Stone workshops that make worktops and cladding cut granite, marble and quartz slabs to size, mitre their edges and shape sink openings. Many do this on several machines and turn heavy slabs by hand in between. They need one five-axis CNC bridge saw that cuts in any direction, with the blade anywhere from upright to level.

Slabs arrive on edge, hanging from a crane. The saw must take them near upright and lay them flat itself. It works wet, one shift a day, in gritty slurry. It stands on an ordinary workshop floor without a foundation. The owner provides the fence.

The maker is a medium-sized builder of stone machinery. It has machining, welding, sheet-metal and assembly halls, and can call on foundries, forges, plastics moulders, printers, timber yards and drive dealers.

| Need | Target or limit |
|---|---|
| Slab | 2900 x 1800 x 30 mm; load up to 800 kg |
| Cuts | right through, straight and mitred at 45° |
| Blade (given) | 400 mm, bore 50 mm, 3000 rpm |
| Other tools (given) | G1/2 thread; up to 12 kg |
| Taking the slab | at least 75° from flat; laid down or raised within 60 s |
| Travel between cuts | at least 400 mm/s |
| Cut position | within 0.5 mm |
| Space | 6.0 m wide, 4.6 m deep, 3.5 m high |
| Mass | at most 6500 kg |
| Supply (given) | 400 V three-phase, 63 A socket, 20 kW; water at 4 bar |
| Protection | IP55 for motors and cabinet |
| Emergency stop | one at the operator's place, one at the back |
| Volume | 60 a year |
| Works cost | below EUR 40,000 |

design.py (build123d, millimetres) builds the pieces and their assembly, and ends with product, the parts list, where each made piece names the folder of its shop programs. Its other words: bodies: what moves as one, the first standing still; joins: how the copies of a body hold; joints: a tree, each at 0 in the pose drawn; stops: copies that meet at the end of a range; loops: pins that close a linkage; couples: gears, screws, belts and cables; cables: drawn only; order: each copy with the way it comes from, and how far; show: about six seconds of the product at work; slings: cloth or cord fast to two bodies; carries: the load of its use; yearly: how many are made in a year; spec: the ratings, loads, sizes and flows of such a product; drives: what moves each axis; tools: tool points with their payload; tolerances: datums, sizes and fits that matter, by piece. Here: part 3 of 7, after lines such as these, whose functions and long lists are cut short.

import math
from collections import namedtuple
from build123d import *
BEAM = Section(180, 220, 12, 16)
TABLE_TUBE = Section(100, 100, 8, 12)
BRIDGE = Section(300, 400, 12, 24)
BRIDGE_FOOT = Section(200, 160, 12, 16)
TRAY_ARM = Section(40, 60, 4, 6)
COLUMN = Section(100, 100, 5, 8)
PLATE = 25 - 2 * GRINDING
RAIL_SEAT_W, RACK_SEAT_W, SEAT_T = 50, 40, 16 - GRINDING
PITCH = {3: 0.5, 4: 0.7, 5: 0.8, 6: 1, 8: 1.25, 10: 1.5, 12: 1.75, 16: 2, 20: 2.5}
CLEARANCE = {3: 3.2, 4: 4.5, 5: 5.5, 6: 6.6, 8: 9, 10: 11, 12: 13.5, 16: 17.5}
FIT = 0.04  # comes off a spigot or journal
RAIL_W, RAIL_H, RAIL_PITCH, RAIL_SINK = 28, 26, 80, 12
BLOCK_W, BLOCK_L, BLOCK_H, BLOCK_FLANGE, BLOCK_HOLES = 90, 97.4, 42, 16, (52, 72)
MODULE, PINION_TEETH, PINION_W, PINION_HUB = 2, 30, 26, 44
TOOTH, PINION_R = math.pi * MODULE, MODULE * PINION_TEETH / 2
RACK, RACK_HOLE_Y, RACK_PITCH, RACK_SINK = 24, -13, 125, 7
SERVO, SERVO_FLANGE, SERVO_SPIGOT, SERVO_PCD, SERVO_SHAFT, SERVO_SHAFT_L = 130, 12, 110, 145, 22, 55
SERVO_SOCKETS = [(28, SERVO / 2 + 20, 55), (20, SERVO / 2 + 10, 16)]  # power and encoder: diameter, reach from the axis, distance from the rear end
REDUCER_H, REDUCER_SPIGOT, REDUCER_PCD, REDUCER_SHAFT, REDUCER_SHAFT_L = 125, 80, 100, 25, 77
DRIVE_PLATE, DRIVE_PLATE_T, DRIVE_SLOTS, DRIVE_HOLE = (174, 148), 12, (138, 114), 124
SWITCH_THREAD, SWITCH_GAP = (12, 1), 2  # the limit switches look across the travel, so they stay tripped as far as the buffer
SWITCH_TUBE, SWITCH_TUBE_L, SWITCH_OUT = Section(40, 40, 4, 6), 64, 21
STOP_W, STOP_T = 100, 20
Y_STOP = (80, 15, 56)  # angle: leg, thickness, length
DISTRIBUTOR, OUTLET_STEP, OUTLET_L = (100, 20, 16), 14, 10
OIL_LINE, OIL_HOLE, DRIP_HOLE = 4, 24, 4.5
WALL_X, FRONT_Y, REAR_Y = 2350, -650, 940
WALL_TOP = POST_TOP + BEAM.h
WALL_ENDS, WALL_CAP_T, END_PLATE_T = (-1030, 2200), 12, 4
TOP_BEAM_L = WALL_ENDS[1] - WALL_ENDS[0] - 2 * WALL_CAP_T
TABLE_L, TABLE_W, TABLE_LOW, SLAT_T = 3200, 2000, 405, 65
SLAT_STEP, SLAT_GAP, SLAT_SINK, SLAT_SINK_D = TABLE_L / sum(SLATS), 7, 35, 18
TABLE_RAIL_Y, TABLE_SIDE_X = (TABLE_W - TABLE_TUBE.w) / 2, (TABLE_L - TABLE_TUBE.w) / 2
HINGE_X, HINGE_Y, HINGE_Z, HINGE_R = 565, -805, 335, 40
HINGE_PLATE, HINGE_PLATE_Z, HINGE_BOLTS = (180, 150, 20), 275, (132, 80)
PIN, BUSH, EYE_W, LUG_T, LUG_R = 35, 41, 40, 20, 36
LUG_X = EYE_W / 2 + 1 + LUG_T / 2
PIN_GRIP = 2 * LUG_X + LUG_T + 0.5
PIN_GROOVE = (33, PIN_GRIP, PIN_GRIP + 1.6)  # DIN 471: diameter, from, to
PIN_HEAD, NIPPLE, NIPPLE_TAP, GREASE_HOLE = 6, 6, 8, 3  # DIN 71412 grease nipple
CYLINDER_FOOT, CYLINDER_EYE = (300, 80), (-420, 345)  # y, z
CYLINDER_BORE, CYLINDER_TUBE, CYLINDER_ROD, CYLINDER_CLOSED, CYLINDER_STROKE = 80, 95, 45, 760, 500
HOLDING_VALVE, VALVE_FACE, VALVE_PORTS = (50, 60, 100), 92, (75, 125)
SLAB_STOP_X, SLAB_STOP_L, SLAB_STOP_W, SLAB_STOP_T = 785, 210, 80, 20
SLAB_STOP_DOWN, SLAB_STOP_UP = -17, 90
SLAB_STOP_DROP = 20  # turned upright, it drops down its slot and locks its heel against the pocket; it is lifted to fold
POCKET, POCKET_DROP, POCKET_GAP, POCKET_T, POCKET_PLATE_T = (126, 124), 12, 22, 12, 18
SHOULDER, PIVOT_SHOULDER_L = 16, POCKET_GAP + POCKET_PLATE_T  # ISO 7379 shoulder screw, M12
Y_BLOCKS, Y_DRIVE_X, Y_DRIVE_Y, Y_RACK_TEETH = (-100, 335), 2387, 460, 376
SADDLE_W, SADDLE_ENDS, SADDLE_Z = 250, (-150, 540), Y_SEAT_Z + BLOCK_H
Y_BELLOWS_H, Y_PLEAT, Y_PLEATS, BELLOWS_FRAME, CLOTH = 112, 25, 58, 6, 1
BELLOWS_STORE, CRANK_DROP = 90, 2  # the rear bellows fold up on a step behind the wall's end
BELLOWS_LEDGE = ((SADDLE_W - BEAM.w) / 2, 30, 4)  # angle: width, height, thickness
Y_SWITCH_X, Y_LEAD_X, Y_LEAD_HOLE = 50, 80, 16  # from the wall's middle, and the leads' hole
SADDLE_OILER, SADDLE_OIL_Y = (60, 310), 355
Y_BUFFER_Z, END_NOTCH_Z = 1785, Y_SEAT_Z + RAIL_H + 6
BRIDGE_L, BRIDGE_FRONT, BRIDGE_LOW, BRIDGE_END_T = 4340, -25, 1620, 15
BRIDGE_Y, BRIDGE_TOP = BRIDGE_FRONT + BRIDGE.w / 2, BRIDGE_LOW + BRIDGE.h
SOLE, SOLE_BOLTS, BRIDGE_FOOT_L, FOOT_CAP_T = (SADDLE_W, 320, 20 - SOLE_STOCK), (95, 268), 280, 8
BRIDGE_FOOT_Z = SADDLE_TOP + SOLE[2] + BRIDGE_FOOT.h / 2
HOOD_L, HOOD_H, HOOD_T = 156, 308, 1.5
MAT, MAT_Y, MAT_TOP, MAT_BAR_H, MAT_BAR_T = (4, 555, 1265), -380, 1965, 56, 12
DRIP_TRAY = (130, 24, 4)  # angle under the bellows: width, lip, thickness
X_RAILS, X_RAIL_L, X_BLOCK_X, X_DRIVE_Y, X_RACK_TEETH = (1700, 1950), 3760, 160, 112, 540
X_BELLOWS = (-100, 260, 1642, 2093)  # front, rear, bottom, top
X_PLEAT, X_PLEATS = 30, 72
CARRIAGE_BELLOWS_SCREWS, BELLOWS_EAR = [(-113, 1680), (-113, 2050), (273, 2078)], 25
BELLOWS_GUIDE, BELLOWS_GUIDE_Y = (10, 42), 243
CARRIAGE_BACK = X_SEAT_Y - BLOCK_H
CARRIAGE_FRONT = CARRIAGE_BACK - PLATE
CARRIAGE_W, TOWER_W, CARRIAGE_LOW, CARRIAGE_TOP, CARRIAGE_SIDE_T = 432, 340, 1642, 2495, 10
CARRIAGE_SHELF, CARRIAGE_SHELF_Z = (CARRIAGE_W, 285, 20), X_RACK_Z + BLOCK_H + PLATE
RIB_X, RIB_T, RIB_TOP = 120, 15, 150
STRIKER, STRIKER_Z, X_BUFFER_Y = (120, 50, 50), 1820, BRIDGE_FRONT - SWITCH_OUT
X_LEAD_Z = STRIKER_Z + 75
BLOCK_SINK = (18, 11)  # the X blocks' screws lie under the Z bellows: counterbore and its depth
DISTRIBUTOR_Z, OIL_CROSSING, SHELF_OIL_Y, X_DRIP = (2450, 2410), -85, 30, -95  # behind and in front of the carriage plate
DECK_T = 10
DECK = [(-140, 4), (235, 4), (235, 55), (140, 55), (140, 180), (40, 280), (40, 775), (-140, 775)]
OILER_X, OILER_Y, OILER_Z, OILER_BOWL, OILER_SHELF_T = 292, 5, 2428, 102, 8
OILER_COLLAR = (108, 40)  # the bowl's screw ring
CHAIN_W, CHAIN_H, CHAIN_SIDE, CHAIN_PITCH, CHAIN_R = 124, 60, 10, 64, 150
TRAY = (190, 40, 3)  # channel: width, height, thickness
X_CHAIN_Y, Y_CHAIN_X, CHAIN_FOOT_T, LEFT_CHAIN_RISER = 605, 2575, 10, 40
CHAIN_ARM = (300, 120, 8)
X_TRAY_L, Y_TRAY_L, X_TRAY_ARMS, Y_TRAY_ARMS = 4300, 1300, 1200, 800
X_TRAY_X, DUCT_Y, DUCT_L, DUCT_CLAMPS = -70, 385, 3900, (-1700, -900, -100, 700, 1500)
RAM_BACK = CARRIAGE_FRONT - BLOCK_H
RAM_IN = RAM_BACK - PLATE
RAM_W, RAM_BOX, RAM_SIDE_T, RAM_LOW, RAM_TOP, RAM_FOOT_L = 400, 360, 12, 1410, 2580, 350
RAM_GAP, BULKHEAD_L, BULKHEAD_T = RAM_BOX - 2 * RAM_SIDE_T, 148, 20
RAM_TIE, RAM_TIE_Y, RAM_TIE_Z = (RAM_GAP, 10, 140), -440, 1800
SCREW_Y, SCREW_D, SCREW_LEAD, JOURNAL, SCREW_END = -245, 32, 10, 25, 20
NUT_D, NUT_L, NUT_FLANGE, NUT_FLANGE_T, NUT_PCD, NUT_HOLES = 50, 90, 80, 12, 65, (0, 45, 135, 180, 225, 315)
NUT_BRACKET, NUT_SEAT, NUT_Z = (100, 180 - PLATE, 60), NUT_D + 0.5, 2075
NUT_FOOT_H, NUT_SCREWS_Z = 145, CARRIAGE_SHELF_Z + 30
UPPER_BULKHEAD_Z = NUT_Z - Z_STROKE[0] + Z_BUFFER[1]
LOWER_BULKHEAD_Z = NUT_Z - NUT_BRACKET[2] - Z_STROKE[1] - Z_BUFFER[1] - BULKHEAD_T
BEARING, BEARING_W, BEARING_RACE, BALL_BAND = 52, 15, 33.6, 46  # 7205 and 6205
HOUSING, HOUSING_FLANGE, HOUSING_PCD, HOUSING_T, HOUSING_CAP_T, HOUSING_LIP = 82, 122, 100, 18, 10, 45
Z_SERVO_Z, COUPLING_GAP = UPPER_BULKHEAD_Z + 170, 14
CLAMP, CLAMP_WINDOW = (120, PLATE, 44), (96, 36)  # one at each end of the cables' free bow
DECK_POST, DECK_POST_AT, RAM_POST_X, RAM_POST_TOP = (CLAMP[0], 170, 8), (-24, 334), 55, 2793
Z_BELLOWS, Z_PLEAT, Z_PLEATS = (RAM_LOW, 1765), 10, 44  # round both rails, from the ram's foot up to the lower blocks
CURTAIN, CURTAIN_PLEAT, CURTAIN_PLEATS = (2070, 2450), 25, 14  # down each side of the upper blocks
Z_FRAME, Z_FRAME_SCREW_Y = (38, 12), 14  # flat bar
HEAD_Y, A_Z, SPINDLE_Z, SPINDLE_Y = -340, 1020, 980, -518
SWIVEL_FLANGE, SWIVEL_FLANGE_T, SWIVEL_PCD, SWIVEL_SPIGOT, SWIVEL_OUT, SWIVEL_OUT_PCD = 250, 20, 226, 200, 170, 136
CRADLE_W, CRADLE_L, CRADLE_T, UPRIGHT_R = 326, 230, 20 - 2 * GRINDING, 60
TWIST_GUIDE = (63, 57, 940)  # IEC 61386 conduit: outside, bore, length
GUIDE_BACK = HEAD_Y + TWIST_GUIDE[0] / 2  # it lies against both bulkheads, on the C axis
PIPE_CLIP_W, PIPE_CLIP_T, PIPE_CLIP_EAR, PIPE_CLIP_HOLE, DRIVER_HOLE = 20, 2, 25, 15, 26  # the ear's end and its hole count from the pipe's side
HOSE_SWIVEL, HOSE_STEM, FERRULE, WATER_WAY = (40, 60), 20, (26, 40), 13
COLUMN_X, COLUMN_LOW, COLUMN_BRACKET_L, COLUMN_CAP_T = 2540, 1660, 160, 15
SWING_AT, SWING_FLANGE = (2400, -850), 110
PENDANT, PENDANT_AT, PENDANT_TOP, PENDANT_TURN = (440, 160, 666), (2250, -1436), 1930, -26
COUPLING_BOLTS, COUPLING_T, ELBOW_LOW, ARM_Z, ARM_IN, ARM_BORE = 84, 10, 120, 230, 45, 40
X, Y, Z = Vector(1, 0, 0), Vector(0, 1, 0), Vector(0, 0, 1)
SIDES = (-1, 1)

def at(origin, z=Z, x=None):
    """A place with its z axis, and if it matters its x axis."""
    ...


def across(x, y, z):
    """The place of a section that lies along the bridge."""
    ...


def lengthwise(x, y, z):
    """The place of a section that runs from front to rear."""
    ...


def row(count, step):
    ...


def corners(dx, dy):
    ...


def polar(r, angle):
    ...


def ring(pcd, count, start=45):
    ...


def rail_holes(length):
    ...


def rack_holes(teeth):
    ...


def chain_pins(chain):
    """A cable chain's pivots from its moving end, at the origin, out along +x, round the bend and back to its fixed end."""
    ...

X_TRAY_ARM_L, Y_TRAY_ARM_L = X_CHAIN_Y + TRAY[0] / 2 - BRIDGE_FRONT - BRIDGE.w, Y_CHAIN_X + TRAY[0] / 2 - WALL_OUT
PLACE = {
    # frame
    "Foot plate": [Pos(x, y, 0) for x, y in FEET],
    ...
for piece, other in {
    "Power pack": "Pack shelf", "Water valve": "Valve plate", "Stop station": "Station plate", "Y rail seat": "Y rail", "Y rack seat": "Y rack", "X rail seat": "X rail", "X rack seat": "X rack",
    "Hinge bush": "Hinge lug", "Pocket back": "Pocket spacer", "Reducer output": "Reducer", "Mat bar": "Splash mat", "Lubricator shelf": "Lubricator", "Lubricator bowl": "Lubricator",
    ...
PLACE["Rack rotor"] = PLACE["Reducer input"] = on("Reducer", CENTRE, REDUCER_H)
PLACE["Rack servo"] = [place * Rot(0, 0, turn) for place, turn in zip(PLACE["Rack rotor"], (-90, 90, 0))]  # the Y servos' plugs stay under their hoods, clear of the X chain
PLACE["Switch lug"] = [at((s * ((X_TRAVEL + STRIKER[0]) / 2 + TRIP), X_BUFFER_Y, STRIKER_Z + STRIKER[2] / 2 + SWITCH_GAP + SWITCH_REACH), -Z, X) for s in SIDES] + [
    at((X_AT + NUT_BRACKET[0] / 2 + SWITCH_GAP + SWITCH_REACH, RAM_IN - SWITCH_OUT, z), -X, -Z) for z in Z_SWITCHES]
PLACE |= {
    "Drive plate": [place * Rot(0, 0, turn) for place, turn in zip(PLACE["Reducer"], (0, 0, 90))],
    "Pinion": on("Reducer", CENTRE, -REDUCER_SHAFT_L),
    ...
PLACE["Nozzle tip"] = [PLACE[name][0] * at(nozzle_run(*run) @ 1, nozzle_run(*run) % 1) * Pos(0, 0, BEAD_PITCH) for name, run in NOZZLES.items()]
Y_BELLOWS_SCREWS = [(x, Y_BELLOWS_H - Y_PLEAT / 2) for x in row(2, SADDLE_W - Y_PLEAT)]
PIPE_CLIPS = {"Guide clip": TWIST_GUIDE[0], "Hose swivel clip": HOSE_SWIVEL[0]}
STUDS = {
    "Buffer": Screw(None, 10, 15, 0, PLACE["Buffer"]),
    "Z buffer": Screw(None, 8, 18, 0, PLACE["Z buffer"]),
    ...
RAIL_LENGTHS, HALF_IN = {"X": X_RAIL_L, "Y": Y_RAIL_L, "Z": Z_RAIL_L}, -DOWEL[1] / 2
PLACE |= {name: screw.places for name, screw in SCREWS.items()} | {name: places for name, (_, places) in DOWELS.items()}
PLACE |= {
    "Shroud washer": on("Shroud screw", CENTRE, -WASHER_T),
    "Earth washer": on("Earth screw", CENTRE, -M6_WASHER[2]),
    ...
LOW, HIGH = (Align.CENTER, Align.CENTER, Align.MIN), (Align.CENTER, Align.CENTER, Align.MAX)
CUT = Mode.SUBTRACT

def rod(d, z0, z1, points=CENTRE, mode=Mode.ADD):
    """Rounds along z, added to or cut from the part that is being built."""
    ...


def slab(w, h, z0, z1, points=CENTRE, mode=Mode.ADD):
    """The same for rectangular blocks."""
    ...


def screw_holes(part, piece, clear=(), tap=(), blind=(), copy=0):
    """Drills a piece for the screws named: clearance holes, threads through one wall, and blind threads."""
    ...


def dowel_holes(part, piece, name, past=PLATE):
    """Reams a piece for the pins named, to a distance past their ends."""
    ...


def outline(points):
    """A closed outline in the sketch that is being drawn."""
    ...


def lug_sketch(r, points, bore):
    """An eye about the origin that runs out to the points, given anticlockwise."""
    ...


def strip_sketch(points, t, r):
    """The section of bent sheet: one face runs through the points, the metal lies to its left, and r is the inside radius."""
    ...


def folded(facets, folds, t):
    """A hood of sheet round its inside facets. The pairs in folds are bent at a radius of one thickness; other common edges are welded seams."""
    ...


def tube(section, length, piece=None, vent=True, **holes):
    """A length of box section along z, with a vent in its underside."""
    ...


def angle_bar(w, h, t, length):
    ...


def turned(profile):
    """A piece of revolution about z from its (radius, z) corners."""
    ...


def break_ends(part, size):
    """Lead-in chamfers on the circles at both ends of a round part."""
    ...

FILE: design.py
def make_column_bracket():
    return tube(COLUMN, COLUMN_BRACKET_L, vent=False)


def make_column():
    return tube(COLUMN, PENDANT_TOP - COLUMN_CAP_T - COLUMN_LOW)


def make_column_cap():
    reach = COLUMN_X - SWING_AT[0]
    with BuildPart() as cap:  # reaches in over the wall's bellows
        slab(SWING_FLANGE + reach + 4, SWING_FLANGE + 4, -COLUMN_CAP_T, 0, [(reach / 2, 0)])
        Hole(ARM_BORE / 2)
        screw_holes(cap, "Column cap", tap=["Column screw"])
    return cap.part


def make_wall_end_plate():
    with BuildPart() as plate:
        with BuildSketch():
            Rectangle(SADDLE_W, Y_BELLOWS_H, align=(Align.CENTER, Align.MIN))
            Rectangle(BEAM.w, BEAM.h - 10, align=(Align.CENTER, Align.MAX))
        extrude(amount=END_PLATE_T)
        screw_holes(plate, "Wall end plate", clear=["Wall end screw", "Wall bellows screw"])
    return plate.part


def make_rear_end_plate():
    with BuildPart() as plate:  # cranked, so that the folded bellows lie behind the wall
        extrude(strip_sketch([(BELLOWS_STORE, Y_BELLOWS_H), (BELLOWS_STORE, -CRANK_DROP), (0, -CRANK_DROP), (0, 10 - BEAM.h)], END_PLATE_T, END_PLATE_T), SADDLE_W / 2, both=True)
        for s in SIDES:
            slab(2 * END_PLATE_T, BEAM.h, *sorted((s * BEAM.w / 2, s * SADDLE_W / 2)), [(0, -35 - BEAM.h / 2)], CUT)
        with Locations(*[at((BELLOWS_STORE / 2, -CRANK_DROP, s * Y_LEAD_X), Y) for s in SIDES]):  # the limit switches' leads
            rod(Y_LEAD_HOLE, -END_PLATE_T, 0, mode=CUT)
        screw_holes(plate, "Rear end plate", clear=["Wall end screw", "Wall bellows screw"])
    return plate.part


def make_bellows_ledge():
    return angle_bar(*BELLOWS_LEDGE, TOP_BEAM_L)  # the bellows' legs slide on it, and it shuts their underside


def make_y_stop():
    leg, t, length = Y_STOP
    with BuildPart() as stop:  # bolted on once the seats are ground
        with Locations(across(0, WALL_TOP - Y_BUFFER_Z, -t)):
            add(angle_bar(leg, leg, t, length))
        screw_holes(stop, "Y stop", clear=["Y stop screw"], tap=["Buffer"])
    return stop.part


def make_x_stop():
    with BuildPart() as block:
        slab(STOP_W, SWITCH_OUT + 19, -STOP_T, 0, [(0, (19 - SWITCH_OUT) / 2)])
        screw_holes(block, "X stop", tap=["Buffer"])
    return block.part


def make_switch_bracket():
    return tube(SWITCH_TUBE, SWITCH_TUBE_L, "Switch bracket", vent=False, clear=["Switch bracket screw"], tap=["Limit switch"])


def make_switch_lug():
    with BuildPart() as lug:
        slab(56, SWITCH_OUT + 15, -10, 0, [(0, (15 - SWITCH_OUT) / 2)])
        Hole(SWITCH_THREAD[0] / 2)
    return lug.part


def seat(length, width, holes, d, aside=0):
    """A bar that is welded on, then ground flat and tapped for a rail or a rack."""
    with BuildPart() as bar:
        slab(length, width, -SEAT_T, 0, [(0, aside)])
        with Locations(*holes):
            Hole(d / 2)
    return bar.part


def rail_seat(axis):
    with BuildPart() as bar:
        add(seat(RAIL_LENGTHS[axis], RAIL_SEAT_W, rail_holes(RAIL_LENGTHS[axis]), 8))
        dowel_holes(bar, f"{axis} rail seat", f"{axis} rail pin")
    return bar.part


def make_y_rail_seat():
    return rail_seat("Y")


def make_x_rail_seat():
    return rail_seat("X")


def rack_seat(axis, teeth):
    with BuildPart() as bar:
        add(seat(round(teeth * TOOTH), RACK_SEAT_W, rack_holes(teeth), 6, -4))
        dowel_holes(bar, f"{axis} rack seat", f"{axis} rack dowel")
    return bar.part


def make_y_rack_seat():
    return rack_seat("Y", Y_RACK_TEETH)


def make_x_rack_seat():
    return rack_seat("X", X_RACK_TEETH)


def chain_tray(piece, length, **holes):
    w, h, t = TRAY
    with BuildPart() as tray:
        with BuildSketch():
            Rectangle(w, h, align=(Align.CENTER, Align.MIN))
            with Locations((0, t)):
                Rectangle(w - 2 * t, h, align=(Align.CENTER, Align.MIN), mode=CUT)
        extrude(amount=length / 2, both=True)
        screw_holes(tray, piece, **holes)
    return tray.part


def make_y_tray():
    return chain_tray("Y tray", Y_TRAY_L, clear=["Anchor screw"])


def make_x_tray():
    return chain_tray("X tray", X_TRAY_L, clear=["Anchor screw"])


def make_cable_duct():
    return chain_tray("Cable duct", DUCT_L, tap=["Clamp screw"])


def make_y_tray_arm():
    return tube(TRAY_ARM, Y_TRAY_ARM_L, vent=False)


def make_x_tray_arm():
    with BuildPart() as arm:
        with BuildSketch():
            outline([(0, 0), (0, -180), (X_TRAY_ARM_L, -40), (X_TRAY_ARM_L, 0)])
        extrude(amount=4, both=True)
    return arm.part


# ================================================================ table
def make_hinge_plate():
    with BuildPart() as plate:
        with BuildSketch():
            RectangleRounded(*HINGE_PLATE[:2], 8)
        extrude(amount=HINGE_PLATE[2])
        screw_holes(plate, "Hinge plate", clear=["Hinge screw"])
    return plate.part


def make_hinge_cheek():
    back, middle = FRONT_Y - BEAM.w / 2 - HINGE_PLATE[2] - HINGE_Y, HINGE_PLATE_Z - HINGE_Z
    with BuildPart() as cheek:
        extrude(lug_sketch(HINGE_R, [(back, middle - 65), (back, middle + 70)], PIN), LUG_T / 2, both=True)
    return cheek.part


def make_hinge_lug():
    with BuildPart() as lug:
        extrude(lug_sketch(HINGE_R, [(HINGE_R, TABLE_LOW - HINGE_Z), (-90, TABLE_LOW - HINGE_Z)], BUSH), EYE_W / 2, both=True)
    return lug.part


def make_rod_lug():
    with BuildPart() as lug:
        extrude(lug_sketch(LUG_R, [(s * 60, TABLE_LOW - CYLINDER_EYE[1]) for s in (1, -1)], PIN), LUG_T / 2, both=True)
    return lug.part


def bush_profile(length):
    bore, skin, half = PIN / 2 + 0.04, BUSH / 2 + 0.04, length / 2  # 0.08 tight in its seat, which closes the bore by nearly as much
    return [(bore + 0.5, -half), (skin - 0.8, -half), (skin, 0.8 - half), (skin, half - 0.8), (skin - 0.8, half), (bore + 0.5, half), (bore, half - 0.5), (bore, 0.5 - half)]


def make_hinge_bush():
    return turned(bush_profile(EYE_W))


def make_tilt_bush():
    return turned(bush_profile(CRADLE_T))


PIN_R = PIN / 2 - 0.03
PIN_PROFILE = [(0, -PIN_HEAD), (21.5, -PIN_HEAD), (22.5, 1 - PIN_HEAD), (22.5, 0), (PIN_R, 0), (PIN_R, PIN_GRIP + 5), (PIN_R - 1.5, PIN_GRIP + 6.5), (0, PIN_GRIP + 6.5)]
PIN_GREASE = (-PIN_HEAD, LUG_X + LUG_T / 2)


def grease_way(head, outlet):
    """A nipple's thread in a pin's head, and the drillings from it to the middle of the bearing."""
    core = NIPPLE - PITCH[NIPPLE]
    rod(NIPPLE, head, head + NIPPLE_TAP, mode=CUT)
    rod(core, head, outlet + GREASE_HOLE, mode=CUT)
    with Locations((0, 0, outlet + GREASE_HOLE)):
        Cone(core / 2, 0, 0.3 * core, align=LOW, mode=CUT)
    with Locations(across(0, 0, outlet)):
        rod(GREASE_HOLE, 0, PIN / 2, mode=CUT)


def make_pin():
    with BuildPart() as pin:
        add(turned(PIN_PROFILE))
        rod(PIN, *PIN_GROOVE[1:], mode=CUT)
        rod(*PIN_GROOVE)
        grease_way(*PIN_GREASE)
    return pin.part


GREASE_NIPPLE_D = 6  # thread, major diameter
GREASE_NIPPLE_DEEP = 5.5  # length of the thread
GREASE_NIPPLE_AF = 7  # hexagon, across flats
GREASE_NIPPLE_BODY = 3  # height of the hexagon
GREASE_NIPPLE_ANGLE = 0  # the head's lean from the thread's axis
GREASE_NIPPLE_Z = 3  # height at which the head's axis leaves the thread's
GREASE_NIPPLE_OUT = 0  # along the head's axis to its foot
GREASE_NIPPLE_HEAD = 6.5  # diameter of the head's bead, which the coupler grips


def make_grease_nipple_nipple():
    lean = math.radians(GREASE_NIPPLE_ANGLE)
    along = (math.sin(lean), 0, math.cos(lean))
    with BuildPart() as nipple:
        Cylinder(GREASE_NIPPLE_D / 2, GREASE_NIPPLE_DEEP, align=(Align.CENTER, Align.CENTER, Align.MAX))
        chamfer(nipple.edges().group_by(Axis.Z)[0], 0.6)
        with BuildSketch():
            RegularPolygon(GREASE_NIPPLE_AF / 2, 6, major_radius=False, rotation=30)  # a flat faces +x
        extrude(amount=GREASE_NIPPLE_BODY)
        with BuildSketch(Plane(origin=(0, 0, GREASE_NIPPLE_Z), x_dir=(along[2], 0, -along[0]), z_dir=(0, -1, 0))):  # half the head
            f = GREASE_NIPPLE_OUT
            Polygon((0, 0), (3, 0), (3, f), (2.45, f + 1.4), (2.45, f + 2.8), (GREASE_NIPPLE_HEAD / 2, f + 3.8), (GREASE_NIPPLE_HEAD / 2, f + 4.9), (1.6, f + 7.5), (0, f + 7.5), align=None)
        revolve(axis=Axis((0, 0, GREASE_NIPPLE_Z), along))
        with Locations(Plane(origin=(0, 0, GREASE_NIPPLE_Z), x_dir=(along[2], 0, -along[0]), z_dir=along).offset(GREASE_NIPPLE_OUT + 7.5)):
            Cylinder(1, 1, mode=Mode.SUBTRACT)
            with Locations((0, 0, -0.9)):
                Sphere(0.9)  # the ball that closes it
        with Locations((0, 0, -GREASE_NIPPLE_DEEP)):
            Cylinder(1.25, GREASE_NIPPLE_DEEP + GREASE_NIPPLE_Z, align=(Align.CENTER, Align.CENTER, Align.MIN), mode=Mode.SUBTRACT)
    return nipple.part


def circlip(groove, width, t):
    with BuildPart() as clip:
        with BuildSketch():
            Circle(groove / 2 + width)
            Circle(groove / 2, mode=CUT)
            Rectangle(3, groove, align=(Align.CENTER, Align.MIN), mode=CUT)
        extrude(amount=t)
    return clip.part


def cylinder_eye(z, way):
    with Locations(across(0, 0, z)):
        Cylinder(PIN, EYE_W)
    slab(EYE_W, 56, *sorted((z, z + way * 39)))
    with Locations(across(0, 0, z)):
        Cylinder(PIN / 2 + 0.05, EYE_W, mode=CUT)


def make_cylinder_barrel():
    front = CYLINDER_CLOSED - 51
    with BuildPart() as barrel:
        rod(CYLINDER_TUBE, 39, front)
        break_ends(barrel, 2)
        with Locations((VALVE_FACE, 0, sum(VALVE_PORTS) / 2)):  # the counterbalance valve sits on the barrel, so a burst hose drops nothing
            Box(*HOLDING_VALVE, align=(Align.MAX, Align.CENTER, Align.CENTER))
        with Locations(across(0, 0, front - 85)):
            rod(29, 0, CYLINDER_TUBE / 2 + 28)
        rod(15, VALVE_PORTS[1], front - 85, [(CYLINDER_TUBE / 2 + 15, 0)])  # steel pipe to the rod side
        with Locations(*[across(VALVE_FACE, 0, z) for z in VALVE_PORTS]):  # oil ports
            rod(12, -14, 0, mode=CUT)
        rod(CYLINDER_BORE, 75, front - 70, mode=CUT)
        rod(CYLINDER_ROD + 0.1, front - 70, front, mode=CUT)
        cylinder_eye(0, 1)
    return barrel.part


def make_cylinder_rod():
    with BuildPart() as piston:
        rod(CYLINDER_BORE - 0.1, 75, 139)
        rod(CYLINDER_ROD, 139, CYLINDER_CLOSED - 39)
        cylinder_eye(CYLINDER_CLOSED, -1)
    return piston.part


def make_table_front_rail():
    with BuildPart() as rail:
        add(tube(TABLE_TUBE, TABLE_L, "Table front rail", vent=False, tap=["Slat screw"]))
        with Locations(*[at((-TABLE_TUBE.w / 2, 0, s * SLAB_STOP_X), X) for s in SIDES]):  # room for the pivots' tips
            rod(CLEARANCE[12], 0, TABLE_TUBE.wall, mode=CUT)
    return rail.part


def make_table_rear_rail():
    return tube(TABLE_TUBE, TABLE_L, "Table rear rail", vent=False, tap=["Slat screw"])


def make_table_spar():
    return tube(TABLE_TUBE, TABLE_W - 2 * TABLE_TUBE.w)


def make_table_side_rung():
    return tube(TABLE_TUBE, TABLE_SIDE_X - HINGE_X - TABLE_TUBE.w)


def make_table_middle_rung():
    return tube(TABLE_TUBE, 2 * HINGE_X - TABLE_TUBE.w)


def slat(steps):
    with BuildPart() as board:
        Box(round(steps * SLAT_STEP - SLAT_GAP), TABLE_W, SLAT_T, align=LOW)
        with Locations(*[(0, s * TABLE_RAIL_Y, SLAT_T) for s in SIDES]):  # the heads lie well below a through cut
            CounterBoreHole(CLEARANCE[8] / 2, SLAT_SINK_D / 2, SLAT_SINK)
    return board.part


def make_wide_slat():
    return slat(2)


def make_narrow_slat():
    return slat(1)


def make_pocket_back():
    with BuildPart() as plate:
        slab(*POCKET, -POCKET_T, 0, [(0, -POCKET_DROP)])
        rod(14, -POCKET_T, 0, [(0, 5 - SLAB_STOP_DROP - SLAB_STOP_W / 2)], CUT)  # drains the heel's socket
        screw_holes(plate, "Pocket back", tap=["Slab stop pivot"])
    return plate.part

def make_pocket_spacer():
    with BuildPart() as spacer:
        with BuildSketch():
            with Locations((0, -POCKET_DROP)):
                Rectangle(*POCKET)
            heel = polar(SLAB_STOP_W / 2 / math.sin(math.radians(SLAB_STOP_UP - SLAB_STOP_DOWN) / 2), (SLAB_STOP_UP + SLAB_STOP_DOWN) / 2 + 180)
            with Locations(heel):  # the two flanks on which the stop lies
                Polygon((0, 0), polar(400, SLAB_STOP_DOWN), polar(400, SLAB_STOP_UP), align=None, mode=CUT)
            with Locations((0, -SLAB_STOP_DROP)):  # the socket into which its heel drops
                Circle(SLAB_STOP_W / 2, mode=CUT)
        extrude(amount=POCKET_GAP)
    return spacer.part


def make_pocket_plate():
    with BuildPart() as plate:
        slab(*POCKET, 0, POCKET_PLATE_T, [(0, -POCKET_DROP)])
        Hole(SHOULDER / 2 + 0.25)
    return plate.part


def make_slab_stop():
    half = SLAB_STOP_W / 2
    with BuildPart() as stop:
        with BuildSketch() as arm:
            add(lug_sketch(half - 0.5, [(30, -half), (SLAB_STOP_L, -half), (SLAB_STOP_L, half), (30, half)], SHOULDER))
            SlotCenterPoint((SLAB_STOP_DROP / 2, 0), (SLAB_STOP_DROP, 0), SHOULDER + 0.6, mode=CUT)
            fillet(arm.vertices().group_by(Axis.X)[-1], 5)
        extrude(amount=SLAB_STOP_T / 2, both=True)
    return stop.part


# ================================================================ guides and drives
def rail_sketch(play):
    w, waist, h = RAIL_W / 2 + play, 10.25 + play, RAIL_H
    half = [(w, -play), (w, 0.45 * h), (waist, 0.58 * h), (waist, 0.68 * h), (w, 0.8 * h), (w, 0.95 * h + play), (w - 0.05 * h, h + play)]
    with BuildSketch(Plane.YZ) as section:
        outline(half + [(-y, z) for y, z in half[::-1]])
    return section.sketch


def make_rail(length):
    with BuildPart() as rail:
        extrude(rail_sketch(0), length / 2, both=True)
        chamfer(rail.edges().filter_by(Plane.YZ), 0.6)  # leads the blocks on
        with Locations(*[(x, y, RAIL_H) for x, y in rail_holes(length)]):
            CounterBoreHole(4.5, 7, RAIL_SINK)
    return rail.part


def make_guide_block():
    with BuildPart() as block:
        slab(70, 58, 6, BLOCK_H)
        slab(70, BLOCK_W, BLOCK_H - BLOCK_FLANGE, BLOCK_H)
        slab(BLOCK_L, 56, 6, BLOCK_H - 2)  # end caps with wipers
        extrude(rail_sketch(0.05), 50, both=True, mode=CUT)
        rod(10, BLOCK_H - BLOCK_FLANGE, BLOCK_H, corners(*BLOCK_HOLES), CUT)
    return block.part


def make_rack(axis, teeth):
    slope, half = math.tan(math.radians(20)), teeth * TOOTH / 2
    root, tip = TOOTH / 4 + 1.25 * MODULE * slope - 0.04, TOOTH / 4 - MODULE * slope - 0.04
    flanks = [(x + dx, y * MODULE) for x in row(teeth, TOOTH) for dx, y in ((-root, -1.25), (-tip, 1), (tip, 1), (root, -1.25))]
    edge = Wire.make_polygon([(half, MODULE - RACK), (half, -1.25 * MODULE), *flanks[::-1], (-half, -1.25 * MODULE), (-half, MODULE - RACK)])
    with BuildPart() as rack:
        extrude(Face(edge), RACK, dir=Z)
        with Locations(*[(x, y, RACK) for x, y in rack_holes(teeth)]):
            CounterBoreHole(3.5, 5.5, RACK_SINK, RACK)
        dowel_holes(rack, f"{axis} rack", f"{axis} rack dowel")
    return rack.part


def keyed(d, key, z0, z1, play=0, mode=Mode.ADD):
    """A shaft end with its DIN 6885 key on +x, or the bore for it."""
    rod(d + play, z0, z1, mode=mode)
    slab(key * 0.8, key + play, z0 + 2 * (play < 0), z1 - 2 * (play < 0), [(d / 2 + play * 3, 0)], mode)


def make_pinion():
    base = PINION_R * math.cos(math.radians(20))
    unrolled = lambda r: math.degrees(math.sqrt(max(r / base, 1) ** 2 - 1) - math.acos(min(base / r, 1)))
    flank = [(r, 90 / PINION_TEETH + unrolled(PINION_R) - unrolled(r)) for r in (PINION_R + k * MODULE for k in (-1.25, -0.8, 0, 1))]
    with BuildPart() as pinion:
        with BuildSketch():
            with BuildLine():
                for k in range(PINION_TEETH):
                    rise, fall, after = ([polar(r, 360 * n / PINION_TEETH + s * a) for r, a in flank] for n, s in ((k, -1), (k, 1), (k + 1, -1)))
                    ThreePointArc(*rise[1:])
                    Line(rise[3], fall[3])
                    ThreePointArc(*fall[1:])
                    Polyline(fall[1], fall[0], after[0], after[1])
            make_face()
        extrude(amount=PINION_W, dir=Z)
        rod(50, PINION_W, PINION_HUB)
        keyed(REDUCER_SHAFT, 8, 0, PINION_HUB, mode=CUT)
        with Locations(at((0, 0, (PINION_W + PINION_HUB) / 2), -X)):
            rod(8, 0, 26, mode=CUT)
    return pinion.part


def make_servo(length, plugs=()):
    """The case, which holds stator, encoder and, on Z and A, the spring brake. The shaft points to -z."""
    with BuildPart() as servo:
        with BuildSketch():
            RectangleRounded(SERVO, SERVO, 10)
        extrude(amount=SERVO_FLANGE)
        with BuildSketch():
            RegularPolygon(SERVO / 2 - 1, 8, major_radius=False, rotation=22.5)
        extrude(amount=length - 32)
        rod(96, length - 32, length)  # encoder cap
        rod(SERVO_SPIGOT - FIT, -5, 0)
        break_ends(servo, 1)
        for d, reach, back in SERVO_SOCKETS:  # keyed
            with Locations(at((0, 0, length - back), Y)):
                rod(d, 0, reach)
        for (d, reach, back), (out, outlet) in zip(SERVO_SOCKETS, plugs):  # angled plugs, drawn in one with the case
            slab(d, out + d / 2 - reach, length - back - d / 2, length - back + d / 2, [(0, (out + d / 2 + reach) / 2)])
            rod(d - 4, length - back - outlet, length - back, [(0, out)])
        rod(SERVO_SHAFT + 3.1, -5, length - 20, mode=CUT)
        rod(76, 20, 105, mode=CUT)
        rod(CLEARANCE[8], 0, SERVO_FLANGE, ring(SERVO_PCD, 4), CUT)
    return servo.part


def make_rotor(length):
    with BuildPart() as rotor:
        keyed(SERVO_SHAFT, 6, -SERVO_SHAFT_L, -6, -FIT)
        rod(SERVO_SHAFT + 3, -6, length - 21)
        break_ends(rotor, 1)
        rod(75, 20.1, 104.9)
    return rotor.part


def pad_sketch():
    with BuildSketch() as pad:
        Rectangle(SERVO, SERVO)
        Circle(SERVO_PCD / 2 + 8, mode=Mode.INTERSECT)
    return pad.sketch


def servo_pad(x, z0, z1):
    """A reducer's square pad with the pilot and threads for a servo, and the room for its input shaft."""
    extrude(Pos(x, 0, z0) * pad_sketch(), z1 - z0)
    rod(SERVO_SPIGOT, z1 - 6, z1, [(x, 0)], CUT)
    rod(8, z1 - 16, z1, [(x + dx, dy) for dx, dy in ring(SERVO_PCD, 4)], CUT)
    rod(34, z1 - 10, z1, [(x, 0)], CUT)
    rod(42.1, z1 - SERVO_SHAFT_L - 3, z1 - 10, [(x, 0)], CUT)


def make_reducer_input():
    with BuildPart() as sleeve:  # the hollow input shaft of each reducer
        rod(42, -SERVO_SHAFT_L - 2.9, -10.1)
        keyed(SERVO_SHAFT, 6, -SERVO_SHAFT_L, -10, mode=CUT)
    return sleeve.part


def make_reducer():
    carrier = REDUCER_H - SERVO_SHAFT_L - 3
    with BuildPart() as case:
        rod(115, 0, REDUCER_H)
        rod(REDUCER_SPIGOT - FIT, -5, 0)
        break_ends(case, 1)
        servo_pad(0, REDUCER_H - 28, REDUCER_H)
        rod(35.1, -5, 30, mode=CUT)
        rod(84.1, 30, carrier, mode=CUT)
        rod(10, 0, 22, ring(REDUCER_PCD, 4), CUT)
    return case.part


def make_reducer_output():
    with BuildPart() as shaft:
        keyed(REDUCER_SHAFT, 8, -REDUCER_SHAFT_L, PINION_HUB - REDUCER_SHAFT_L, -FIT)
        rod(35, PINION_HUB - REDUCER_SHAFT_L, 31)
        rod(84, 30.1, REDUCER_H - SERVO_SHAFT_L - 3.1)  # planet carrier
        break_ends(shaft, 1)
    return shaft.part


def make_drive_plate():
    with BuildPart() as plate:
        with BuildSketch():
            RectangleRounded(*DRIVE_PLATE, 8)
            Circle(REDUCER_SPIGOT / 2, mode=CUT)
            with Locations(*corners(*DRIVE_SLOTS)):  # the slots set the mesh
                SlotCenterToCenter(4, 12, mode=CUT)
        extrude(amount=-DRIVE_PLATE_T)
        screw_holes(plate, "Drive plate", clear=["Reducer screw"])
    return plate.part


def make_buffer(piece, d, high):
    with BuildPart() as buffer:
        rod(d, 0, high)
        fillet(buffer.edges().sort_by(Axis.Z)[-1], 4)
        rod(STUDS[piece].d, -STUDS[piece].length, 0)
    return buffer.part


def make_switch(piece, reach):
    with BuildPart() as switch:
        rod(SWITCH_THREAD[0], -STUDS[piece].length, reach)
        with BuildSketch():
            RegularPolygon(8.5, 6, major_radius=False)
        extrude(amount=4)
    return switch.part


def pleats(section, depth, count, length, frame=BELLOWS_FRAME):
    """Folded cloth between two end frames; section gives its outline, drawn in by an amount."""
    step = (length - 2 * frame) / (2 * count)
    folds = [section(inset) + section(inset + CLOTH)[::-1] for inset in (0, depth - CLOTH)]
    with BuildPart() as cloth:
        loft([Face(Wire.make_polygon([(x, y, frame + k * step) for x, y in folds[k % 2]])) for k in range(2 * count + 1)], ruled=True)
    return cloth.part


def y_section(inset):
    half, top = SADDLE_W / 2 - inset, Y_BELLOWS_H - inset
    return [(-half, 2), (-half, top), (half, top), (half, 2)]


def x_section(inset):
    front, rear, bottom, top = X_BELLOWS
    return [(inset, bottom - top), (inset, -inset), (rear - front, -inset)]


def z_section(inset):
    half, back = RAM_W / 2 - inset, Z_FRAME[0] - inset
    return [(-half, 2), (-half, back), (half, back), (half, 2)]


def curtain_section(inset):
    return [(-inset, y) for y in row(2, 2 * Z_FRAME[0] - BLOCK_H)]


def make_y_bellows(length):
    return pleats(y_section, Y_PLEAT, Y_PLEATS, length)


def make_z_bellows():
    return pleats(z_section, Z_PLEAT, Z_PLEATS, Z_BELLOWS[1] - Z_BELLOWS[0], Z_FRAME[1])


def make_curtain():
    return pleats(curtain_section, CURTAIN_PLEAT, CURTAIN_PLEATS, CURTAIN[1] - CURTAIN[0], Z_FRAME[1])


def make_x_bellows(length):
    return pleats(x_section, X_PLEAT, X_PLEATS, length)


def make_wall_bellows_frame():
    with BuildPart() as frame:
        with BuildSketch():
            outline(y_section(0) + y_section(Y_PLEAT)[::-1])
            with Locations(*Y_BELLOWS_SCREWS):
                Circle(2.5, mode=CUT)
        extrude(amount=BELLOWS_FRAME / 2, both=True)
    return frame.part


def x_frame(piece, t, front=0, rear=0, **holes):
    """A plate with the section of the bridge's bellows, which may stand out in front and behind."""
    w, h = X_BELLOWS[1] - X_BELLOWS[0] + rear, X_BELLOWS[3] - X_BELLOWS[2]
    with BuildPart() as frame:
        with BuildSketch():
            outline([(-front, -h), (-front, 0), (w, 0), (w, -X_PLEAT), (X_PLEAT, -X_PLEAT), (X_PLEAT, -h)])
        extrude(amount=t / 2, both=True)
        screw_holes(frame, piece, **holes)
    return frame.part


def make_bridge_bellows_frame():
    return x_frame("Bridge bellows frame", BELLOWS_FRAME, tap=["Bridge bellows screw"])


def make_carriage_bellows_frame():
    return x_frame("Carriage bellows frame", BELLOWS_FRAME, BELLOWS_EAR, BELLOWS_EAR, clear=["Carriage bellows screw"])


def ram_frame(piece, length):
    """A bar on the ram's back that carries one end of a bellows."""
    with BuildPart() as bar:
        Box(length, *Z_FRAME)
        screw_holes(bar, piece, clear=["Ram bellows screw"])
    return bar.part


def make_ram_bellows_frame():
    return ram_frame("Ram bellows frame", RAM_W)


def make_curtain_head():
    return ram_frame("Curtain head", CURTAIN_PLEAT)


def make_slide_bellows_frame():
    half = CARRIAGE_W / 2
    with BuildPart() as frame:
        with BuildSketch():
            outline([(-half, 2), (-half, BLOCK_H), (half, BLOCK_H), (half, 2)] + z_section(Z_PLEAT)[::-1])
        extrude(amount=Z_FRAME[1] / 2, both=True)
        screw_holes(frame, "Slide bellows frame", blind=["Slide bellows screw"])
    return frame.part


def make_curtain_foot():
    with BuildPart() as bar:
        with Locations((0, BLOCK_H - Z_FRAME_SCREW_Y)):
            Box((CARRIAGE_W - RAM_W) / 2 + CURTAIN_PLEAT, *Z_FRAME, align=(Align.MAX, Align.MAX, Align.CENTER))
        screw_holes(bar, "Curtain foot", blind=["Slide bellows screw"])
    return bar.part


def make_oil_distributor():
    length, width, high = DISTRIBUTOR
    with BuildPart() as block:
        Box(*DISTRIBUTOR, align=LOW)
        with Locations(*[at((x, width / 2, high / 2), Y) for x in row(5, OUTLET_STEP)]):  # metering valves
            rod(10, 0, OUTLET_L)
        with Locations(*[at((s * length / 2, 0, high / 2), s * X) for s in SIDES], Pos(0, 0, high)):  # the main line's unions
            rod(10, 0, OUTLET_L / 2)
        screw_holes(block, "Oil distributor", clear=["Distributor screw"])
    return block.part


def make_cable_chain(chain, foot=-1, riser=0, pins=False):
    """It rolls between its anchor and its moving end, whose foot lies below (-1) or above (1); drawn as one solid that goes with that end"""
    pivots = [Vector(p) for p in chain_pins(chain)]
    links = [at((a + b) / 2, Z, b - a) for a, b in zip(pivots, pivots[1:])]
    with BuildPart() as carrier:
        with BuildSketch(Plane.XY.offset(-CHAIN_W / 2), Plane.XY.offset(CHAIN_W / 2 - CHAIN_SIDE)):
            with Locations(*links):
                Rectangle(CHAIN_PITCH - 14, CHAIN_H - 0.4)
            with Locations(*pivots):
                Circle(CHAIN_H / 2 - 3)
                if pins:
                    Circle(10, mode=CUT)
        extrude(amount=CHAIN_SIDE)
        with Locations(*[link * Pos(0, s * (CHAIN_H / 2 - 3.5)) for link in links for s in SIDES]):  # cross bars
            Box(24, 5, CHAIN_W - 2 * CHAIN_SIDE)
        with Locations(at((0, foot * CHAIN_H / 2, 0), -foot * Y, X)):
            slab(30, CHAIN_W - 2, -riser, CHAIN_FOOT_T)
            rod(8, -riser, CHAIN_FOOT_T - riser, [(0, y) for y in row(2, 70)], CUT)
    return carrier.part


def make_chain_pin():
    with BuildPart() as pin:
        rod(20.06, -CHAIN_SIDE, 0.5)
    return pin.part


def make_chain_anchor():
    with BuildPart() as anchor:  # one of the two angles that hold a chain's fixed end
        slab(60, 26, 0, 4, [(0, -2)])
        slab(60, 4, 0, 50, [(0, -13)])
        Hole(CLEARANCE[6] / 2)
    return anchor.part


# ================================================================ bridge
def saddle(piece, side):
    with BuildPart() as plate:
        Box(SADDLE_W, SADDLE_ENDS[1] - SADDLE_ENDS[0], PLATE, align=LOW)
        with Locations((side * (Y_DRIVE_X - WALL_X), Y_DRIVE_Y - sum(SADDLE_ENDS) / 2)):
            Hole(DRIVE_HOLE / 2)
        for d, x in ((OIL_HOLE, SADDLE_OILER[0] + OUTLET_STEP / 2), (DRIP_HOLE, Y_DRIVE_X - PINION_R - WALL_X)):  # oil for the blocks and the rack
            rod(d, 0, PLATE, [(side * x, SADDLE_OIL_Y - sum(SADDLE_ENDS) / 2)], CUT)
        screw_holes(plate, piece, clear=["Y block screw"], tap=["Sole screw", "Drive plate screw"], blind=["Saddle end screw", "Hood screw", "Distributor screw"])
        dowel_holes(plate, piece, "Sole dowel")
    return plate.part


def make_left_saddle():
    return saddle("Left saddle", -1)


def make_right_saddle():
    return saddle("Right saddle", 1)


def make_saddle_end_plate():
    with BuildPart() as plate:
        with BuildSketch():
            with Locations((0, 2)):
                Rectangle(SADDLE_W, Y_BELLOWS_H - 2, align=(Align.CENTER, Align.MIN))
                Rectangle(SADDLE_W - 2 * Y_PLEAT, END_NOTCH_Z - WALL_TOP - 2, align=(Align.CENTER, Align.MIN), mode=CUT)
            with Locations(*[(s * Y_SWITCH_X, 0) for s in SIDES]):  # passes over the limit switches
                Rectangle(20, SADDLE_Z + 1 - WALL_TOP, align=(Align.CENTER, Align.MIN), mode=CUT)
        extrude(amount=END_PLATE_T)
        screw_holes(plate, "Saddle end plate", clear=["Saddle end screw", "Saddle bellows screw"])
    return plate.part


def make_drive_hood():
    w, l, h, low = SADDLE_W / 2, HOOD_L / 2, HOOD_H, 2 - PLATE
    top = [(-w, -l, h), (w, -l, h), (w, l, h), (-w, l, h)]
    front = [(-w, -l, h), (w, -l, h), (w, -l, 2), (-w, -l, 2)]
    sides = [[(s * w, -l, h), (s * w, l, h), (s * w, l, low), (s * w, 20 - l, low), (s * w, -l, 2)] for s in SIDES]
    with BuildPart() as hood:
        add(folded([top, front, *sides], [(0, 1), (1, 2), (1, 3)], HOOD_T))
        screw_holes(hood, "Drive hood", clear=["Hood screw"])
    return hood.part


def make_bridge_beam():
    return tube(BRIDGE, BRIDGE_L, "Bridge beam", tap=["Earth screw"])


def bridge_end(piece, **holes):
    front, rear, low, top = X_BELLOWS[0] - BRIDGE_Y, BRIDGE.w / 2 + 12, BRIDGE_LOW - DRIP_TRAY[2] - BRIDGE_FOOT_Z, X_BELLOWS[3] - BRIDGE_FOOT_Z
    with BuildPart() as plate:
        with BuildSketch():
            outline([(front, low), (rear, low), (rear, top), (front, top)])
        extrude(amount=BRIDGE_END_T)
        screw_holes(plate, piece, clear=["Bridge bellows screw"], **holes)
    return plate.part


def make_left_bridge_end():
    return bridge_end("Left bridge end", tap=["Mat bar screw"])


def make_right_bridge_end():
    with BuildPart() as plate:
        add(bridge_end("Right bridge end"))
        with Locations((X_BUFFER_Y - BRIDGE_Y, X_LEAD_Z - BRIDGE_FOOT_Z)):
            Hole(8)  # the limit switches' leads
    return plate.part


def make_bridge_foot():
    return tube(BRIDGE_FOOT, BRIDGE_FOOT_L)


def make_bridge_foot_cap():
    with BuildPart() as cap:
        with BuildSketch():
            RectangleRounded(BRIDGE_FOOT.w - 12, BRIDGE_FOOT.h - 12, BRIDGE_FOOT.r - 6)
        extrude(amount=FOOT_CAP_T)
    return cap.part


def make_bridge_sole():
    with BuildPart() as sole:
        Box(*SOLE, align=LOW)
        screw_holes(sole, "Bridge sole", clear=["Sole screw"])
        dowel_holes(sole, "Bridge sole", "Sole dowel")
    return sole.part


def make_chain_arm():
    with BuildPart() as arm:
        slab(*CHAIN_ARM[:2], 0, CHAIN_ARM[2], [((CHAIN_W - CHAIN_ARM[0]) / 2, 0)])
        screw_holes(arm, "Chain arm", clear=["Y chain screw"])
    return arm.part


def make_drip_tray():
    return angle_bar(*DRIP_TRAY, BRIDGE_L)


def make_bellows_guide():
    with BuildPart() as bar:  # carries the bellows' rear edge and shuts the rack in
        Box(*BELLOWS_GUIDE, BRIDGE_L)
    return bar.part


def make_splash_mat():
    with BuildPart() as mat:
        slab(MAT[1], MAT[2], 0, MAT[0], [(0, (MAT_BAR_H - MAT[2]) / 2)])
        screw_holes(mat, "Splash mat", clear=["Mat screw"])
    return mat.part


def make_mat_bar():
    with BuildPart() as bar:
        slab(MAT[1] + 75, MAT_BAR_H, -MAT_BAR_T, 0, [(75 / 2, 0)])
        screw_holes(bar, "Mat bar", clear=["Mat bar screw"], tap=["Mat screw"])
    return bar.part


def make_mat_strip():
    with BuildPart() as strip:
        slab(MAT[1], MAT_BAR_H, 0, 4)
        screw_holes(strip, "Mat strip", clear=["Mat screw"])
    return strip.part


# ================================================================ carriage
def make_carriage_plate():
    with BuildPart() as plate:
        with BuildSketch():
            Rectangle(CARRIAGE_W, CARRIAGE_SHELF_Z - CARRIAGE_LOW, align=(Align.CENTER, Align.MIN))
            Rectangle(TOWER_W, CARRIAGE_TOP - CARRIAGE_LOW, align=(Align.CENTER, Align.MIN))
        extrude(amount=PLATE)
        rod(2 * OIL_LINE, 0, PLATE, [(OIL_CROSSING, sum(DISTRIBUTOR_Z) / 2 - CARRIAGE_LOW)], CUT)
        with Locations(*[PLACE["Carriage plate"][0].inverse() * head for head in PLACE["X block screw"]]):
            rod(BLOCK_SINK[0], 0, BLOCK_SINK[1], mode=CUT)
        screw_holes(plate, "Carriage plate", clear=["X block screw", "Z block screw", "Nut bracket screw"], blind=["Distributor screw"])
        dowel_holes(plate, "Carriage plate", "Z block pin")
    return plate.part


def make_carriage_shelf():
    with BuildPart() as shelf:
        Box(*CARRIAGE_SHELF, align=HIGH)
        with Locations((0, X_DRIVE_Y - CARRIAGE_BACK - CARRIAGE_SHELF[1] / 2)):
            Hole(DRIVE_HOLE / 2)
        for d, x, y in ((OIL_HOLE, 0, SHELF_OIL_Y), (DRIP_HOLE, X_DRIP, X_DRIVE_Y - PINION_R - CARRIAGE_BACK)):  # oil for the blocks and the rack
            rod(d, -CARRIAGE_SHELF[2], 0, [(x, y - CARRIAGE_SHELF[1] / 2)], CUT)
        screw_holes(shelf, "Carriage shelf", tap=["Drive plate screw"])
    return shelf.part


def make_carriage_rib():
    high = CARRIAGE_TOP - CARRIAGE_SHELF_Z
    with BuildPart() as rib:
        with BuildSketch():
            outline([(0, 0), (CARRIAGE_SHELF[1] - 30, 0), (RIB_TOP, high - 80), (RIB_TOP, high), (0, high)])
        extrude(amount=RIB_T / 2, both=True)
        screw_holes(rib, "Carriage rib", blind=["Deck screw"])
    return rib.part


def make_carriage_side():
    return x_frame("Carriage side", CARRIAGE_SIDE_T, 45, BELLOWS_EAR, clear=["Slide bellows screw"], tap=["Carriage bellows screw"])  # its front shields the Z guides


def make_striker():
    with BuildPart() as striker:
        Box(*STRIKER)
    return striker.part


def make_deck():
    with BuildPart() as deck:  # takes the X chain's moving end and the junction box
        with BuildSketch() as plan:
            outline(DECK)
            fillet(plan.vertices(), 6)
        extrude(amount=DECK_T)
        screw_holes(deck, "Deck", clear=["Deck screw", "X chain screw", "Junction box screw"], tap=["Earth screw"])
    return deck.part


def make_deck_post():
    with BuildPart() as post:
        Box(*DECK_POST, align=HIGH)
        screw_holes(post, "Deck post", tap=["Clamp screw"])
    return post.part


def make_cable_clamp():
    with BuildPart() as clamp:  # its rubber insert, which grips the cables, is left out
        Box(*CLAMP, align=LOW)
        Box(CLAMP_WINDOW[0], CLAMP[1], CLAMP_WINDOW[1], align=LOW, mode=CUT)
        screw_holes(clamp, "Cable clamp", clear=["Clamp screw"])
    return clamp.part


def make_lubricator_shelf():
    left, front = RIB_X + RIB_T / 2 - OILER_X, CARRIAGE_BACK - OILER_Y
    with BuildPart() as shelf:
        with BuildSketch():
            outline([(left, front), (64, front), (64, 72), (-64, 72), (left, front + RIB_TOP)])
            Circle(OILER_COLLAR[0] / 2 + 1, mode=CUT)
        extrude(amount=-OILER_SHELF_T)
        screw_holes(shelf, "Lubricator shelf", tap=["Lubricator screw"])
    return shelf.part


def make_lubricator():
    with BuildPart() as pump:
        slab(104, 100, 4, 136)
        fillet(pump.edges().filter_by(Axis.Z) + pump.edges().group_by(Axis.Z)[-1], 10)
        slab(108, 132, 0, 4)
        screw_holes(pump, "Lubricator", clear=["Lubricator screw"])
    return pump.part


def make_lubricator_bowl():
    with BuildPart() as bowl:
        rod(OILER_BOWL, -160, 0)
        fillet(bowl.edges().sort_by(Axis.Z)[0], 18)
        offset(amount=-3, openings=bowl.faces().sort_by(Axis.Z)[-1])
        with Locations((0, 0, -OILER_COLLAR[1])):
            add(sleeve(OILER_COLLAR[0], OILER_BOWL - 2, OILER_COLLAR[1]))
    return bowl.part


BOX_SOCKETS = [(-14, z) for z in (37, 15, 59, 81, 103, 125, 147)]  # lubricator, trunk, two Z switches, laser, swivel switch, tilt switches


def make_junction_box():
    with BuildPart() as box:
        slab(60, 44, 0, 168)
        fillet(box.edges().filter_by(Axis.Z), 5)
        with Locations(*[at((-8, -22, z), -Y) for z in (35, 70, 105, 140)], *[at((x, 22, z), Y) for x, z in BOX_SOCKETS]):  # M12 sockets; those in front are spare
            rod(15, 0, 5)
        rod(5, 0, 9, [(x, 0) for x in (-20, 0)], CUT)
    return box.part


def make_nut_bracket():
    with BuildPart() as bracket:
        slab(*NUT_BRACKET[:2], -NUT_BRACKET[2], 0, [(0, CARRIAGE_FRONT - PLATE - SCREW_Y - NUT_BRACKET[1] / 2)])
        Hole(NUT_SEAT / 2)
        screw_holes(bracket, "Nut bracket", blind=["Ball nut screw"])
    return bracket.part


def make_nut_bracket_foot():
    with BuildPart() as foot:  # reaches up to where a driver clears the carriage's shelf
        Box(NUT_BRACKET[0], NUT_FOOT_H, PLATE, align=LOW)
        screw_holes(foot, "Nut bracket foot", tap=["Nut bracket screw"])
    return foot.part


def make_ball_nut():
    with BuildPart() as nut:
        with BuildSketch():
            Circle(NUT_FLANGE / 2)
            Rectangle(NUT_FLANGE, 62, mode=Mode.INTERSECT)
        extrude(amount=NUT_FLANGE_T)
        rod(NUT_D, NUT_FLANGE_T - NUT_L, 0)
        chamfer(nut.edges().sort_by(Axis.Z)[0], 0.8)
        Hole(SCREW_D / 2 + 0.2)
        screw_holes(nut, "Ball nut", clear=["Ball nut screw"])
    return nut.part


# ================================================================ ram
def make_ram_plate():
    low, high = LOWER_BULKHEAD_Z + BULKHEAD_T + 15 - RAM_LOW, UPPER_BULKHEAD_Z - 15 - RAM_LOW
    with BuildPart() as plate:
        with BuildSketch():
            Rectangle(RAM_W, RAM_TOP - RAM_LOW, align=(Align.CENTER, Align.MIN))
            with Locations((RAM_POST_X, RAM_POST_TOP - RAM_LOW)):  # holds the cables above the motor
                Rectangle(50, RAM_POST_TOP - RAM_TOP, align=(Align.CENTER, Align.MAX))
                Rectangle(CLAMP[0] + 4, 30, align=(Align.CENTER, Align.MAX))
            with Locations((0, (low + high) / 2)):  # the nut bracket reaches through
                RectangleRounded(NUT_BRACKET[0] + 12, high - low, 12, mode=CUT)
        extrude(amount=PLATE)
        screw_holes(plate, "Ram plate", tap=["Z rail screw"], blind=["Shroud screw", "Clamp screw", "Earth screw", "Ram bellows screw"])
        dowel_holes(plate, "Ram plate", "Z rail pin")
    return plate.part


def make_ram_foot():
    with BuildPart() as foot:
        slab(RAM_BOX, RAM_FOOT_L, -PLATE, 0, [(0, RAM_BACK - HEAD_Y - RAM_FOOT_L / 2)])
        Hole(SWIVEL_SPIGOT / 2)
        screw_holes(foot, "Ram foot", tap=["Swivel screw", "Head switch"])
        dowel_holes(foot, "Ram foot", "Swivel dowel")
    return foot.part


def make_ram_side():
    high = Z_SERVO_Z - BULKHEAD_T - RAM_LOW
    with BuildPart() as side:
        with BuildSketch():
            outline([(0, 0), (0, high), (-BULKHEAD_L, high), (-285, 480), (-315, 0)])
        extrude(amount=RAM_SIDE_T / 2, both=True)
    return side.part


def make_ram_tie():
    with BuildPart() as tie:
        Box(*RAM_TIE)
        with Locations(*[lengthwise(x, 0, LOWER_BULKHEAD_Z + BULKHEAD_T / 2 - RAM_TIE_Z) for x in row(2, TWIST_GUIDE[0] + 2 * PIPE_CLIP_HOLE)]):
            Hole(DRIVER_HOLE / 2)  # a driver reaches the lower guide clip's screws
    return tie.part


def bulkhead(piece, width, bore, taps, length=RAM_IN - GUIDE_BACK):
    with BuildPart() as plate:
        slab(width, length, 0, BULKHEAD_T, [(0, RAM_IN - SCREW_Y - length / 2)])
        Hole(bore / 2)
        screw_holes(plate, piece, tap=taps, blind=["Clip screw"])
    return plate.part


def make_lower_bulkhead():
    return bulkhead("Lower bulkhead", RAM_GAP, BEARING, ["Z buffer"])


def make_upper_bulkhead():
    return bulkhead("Upper bulkhead", RAM_GAP, HOUSING, ["Z buffer", "Housing screw"])


def make_ram_top():
    return bulkhead("Ram top", RAM_BOX, SERVO_SPIGOT, ["Z servo screw"], BULKHEAD_L)


def make_twist_guide():
    outside, bore, length = TWIST_GUIDE
    with BuildPart() as conduit:  # the head's leads twist loosely in it, clear of the ram's steel edges
        rod(outside, 0, length)
        Hole(bore / 2)
        fillet(conduit.edges().filter_by(GeomType.CIRCLE).group_by(SortBy.RADIUS)[0], 1.5)
    return conduit.part


def make_pipe_clip(piece):
    r = PIPE_CLIPS[piece] / 2
    with BuildPart() as clip:  # free, its ears stand a little off their seat; it is drawn screwed down
        with BuildSketch(Plane.XZ):
            SlotCenterToCenter(2 * r, 2 * (r + PIPE_CLIP_T), rotation=90)
            Rectangle(2 * (r + PIPE_CLIP_EAR), 2 * PIPE_CLIP_T)
            SlotCenterToCenter(2 * r, 2 * r, rotation=90, mode=CUT)
        extrude(amount=PIPE_CLIP_W / 2, both=True)
        split(bisect_by=Plane.XY)
        screw_holes(clip, piece, clear=["Clip screw"])
    return clip.part


def make_hose_swivel():
    d, half = HOSE_SWIVEL[0], HOSE_SWIVEL[1] / 2
    with BuildPart() as body:
        rod(d, -half, half)
        rod(FERRULE[0], half, half + FERRULE[1])
        break_ends(body, 1)
        rod(HOSE_STEM + 0.1, -half, half - 10, mode=CUT)
        rod(HOSE_STEM + 12.1, 5 - half, 0, mode=CUT)  # ball bearings
        Hole(WATER_WAY / 2)
    return body.part


def make_hose_swivel_stem():
    half = HOSE_SWIVEL[1] / 2
    with BuildPart() as stem:  # the hose turns it with the yoke, and so takes no twist
        rod(FERRULE[0], -half - FERRULE[1], -half - 2)
        rod(HOSE_STEM, -half - 2, half - 10.1)
        rod(HOSE_STEM + 12, 5.05 - half, -0.05)
        break_ends(stem, 1)
        Hole(WATER_WAY / 2)
    return stem.part
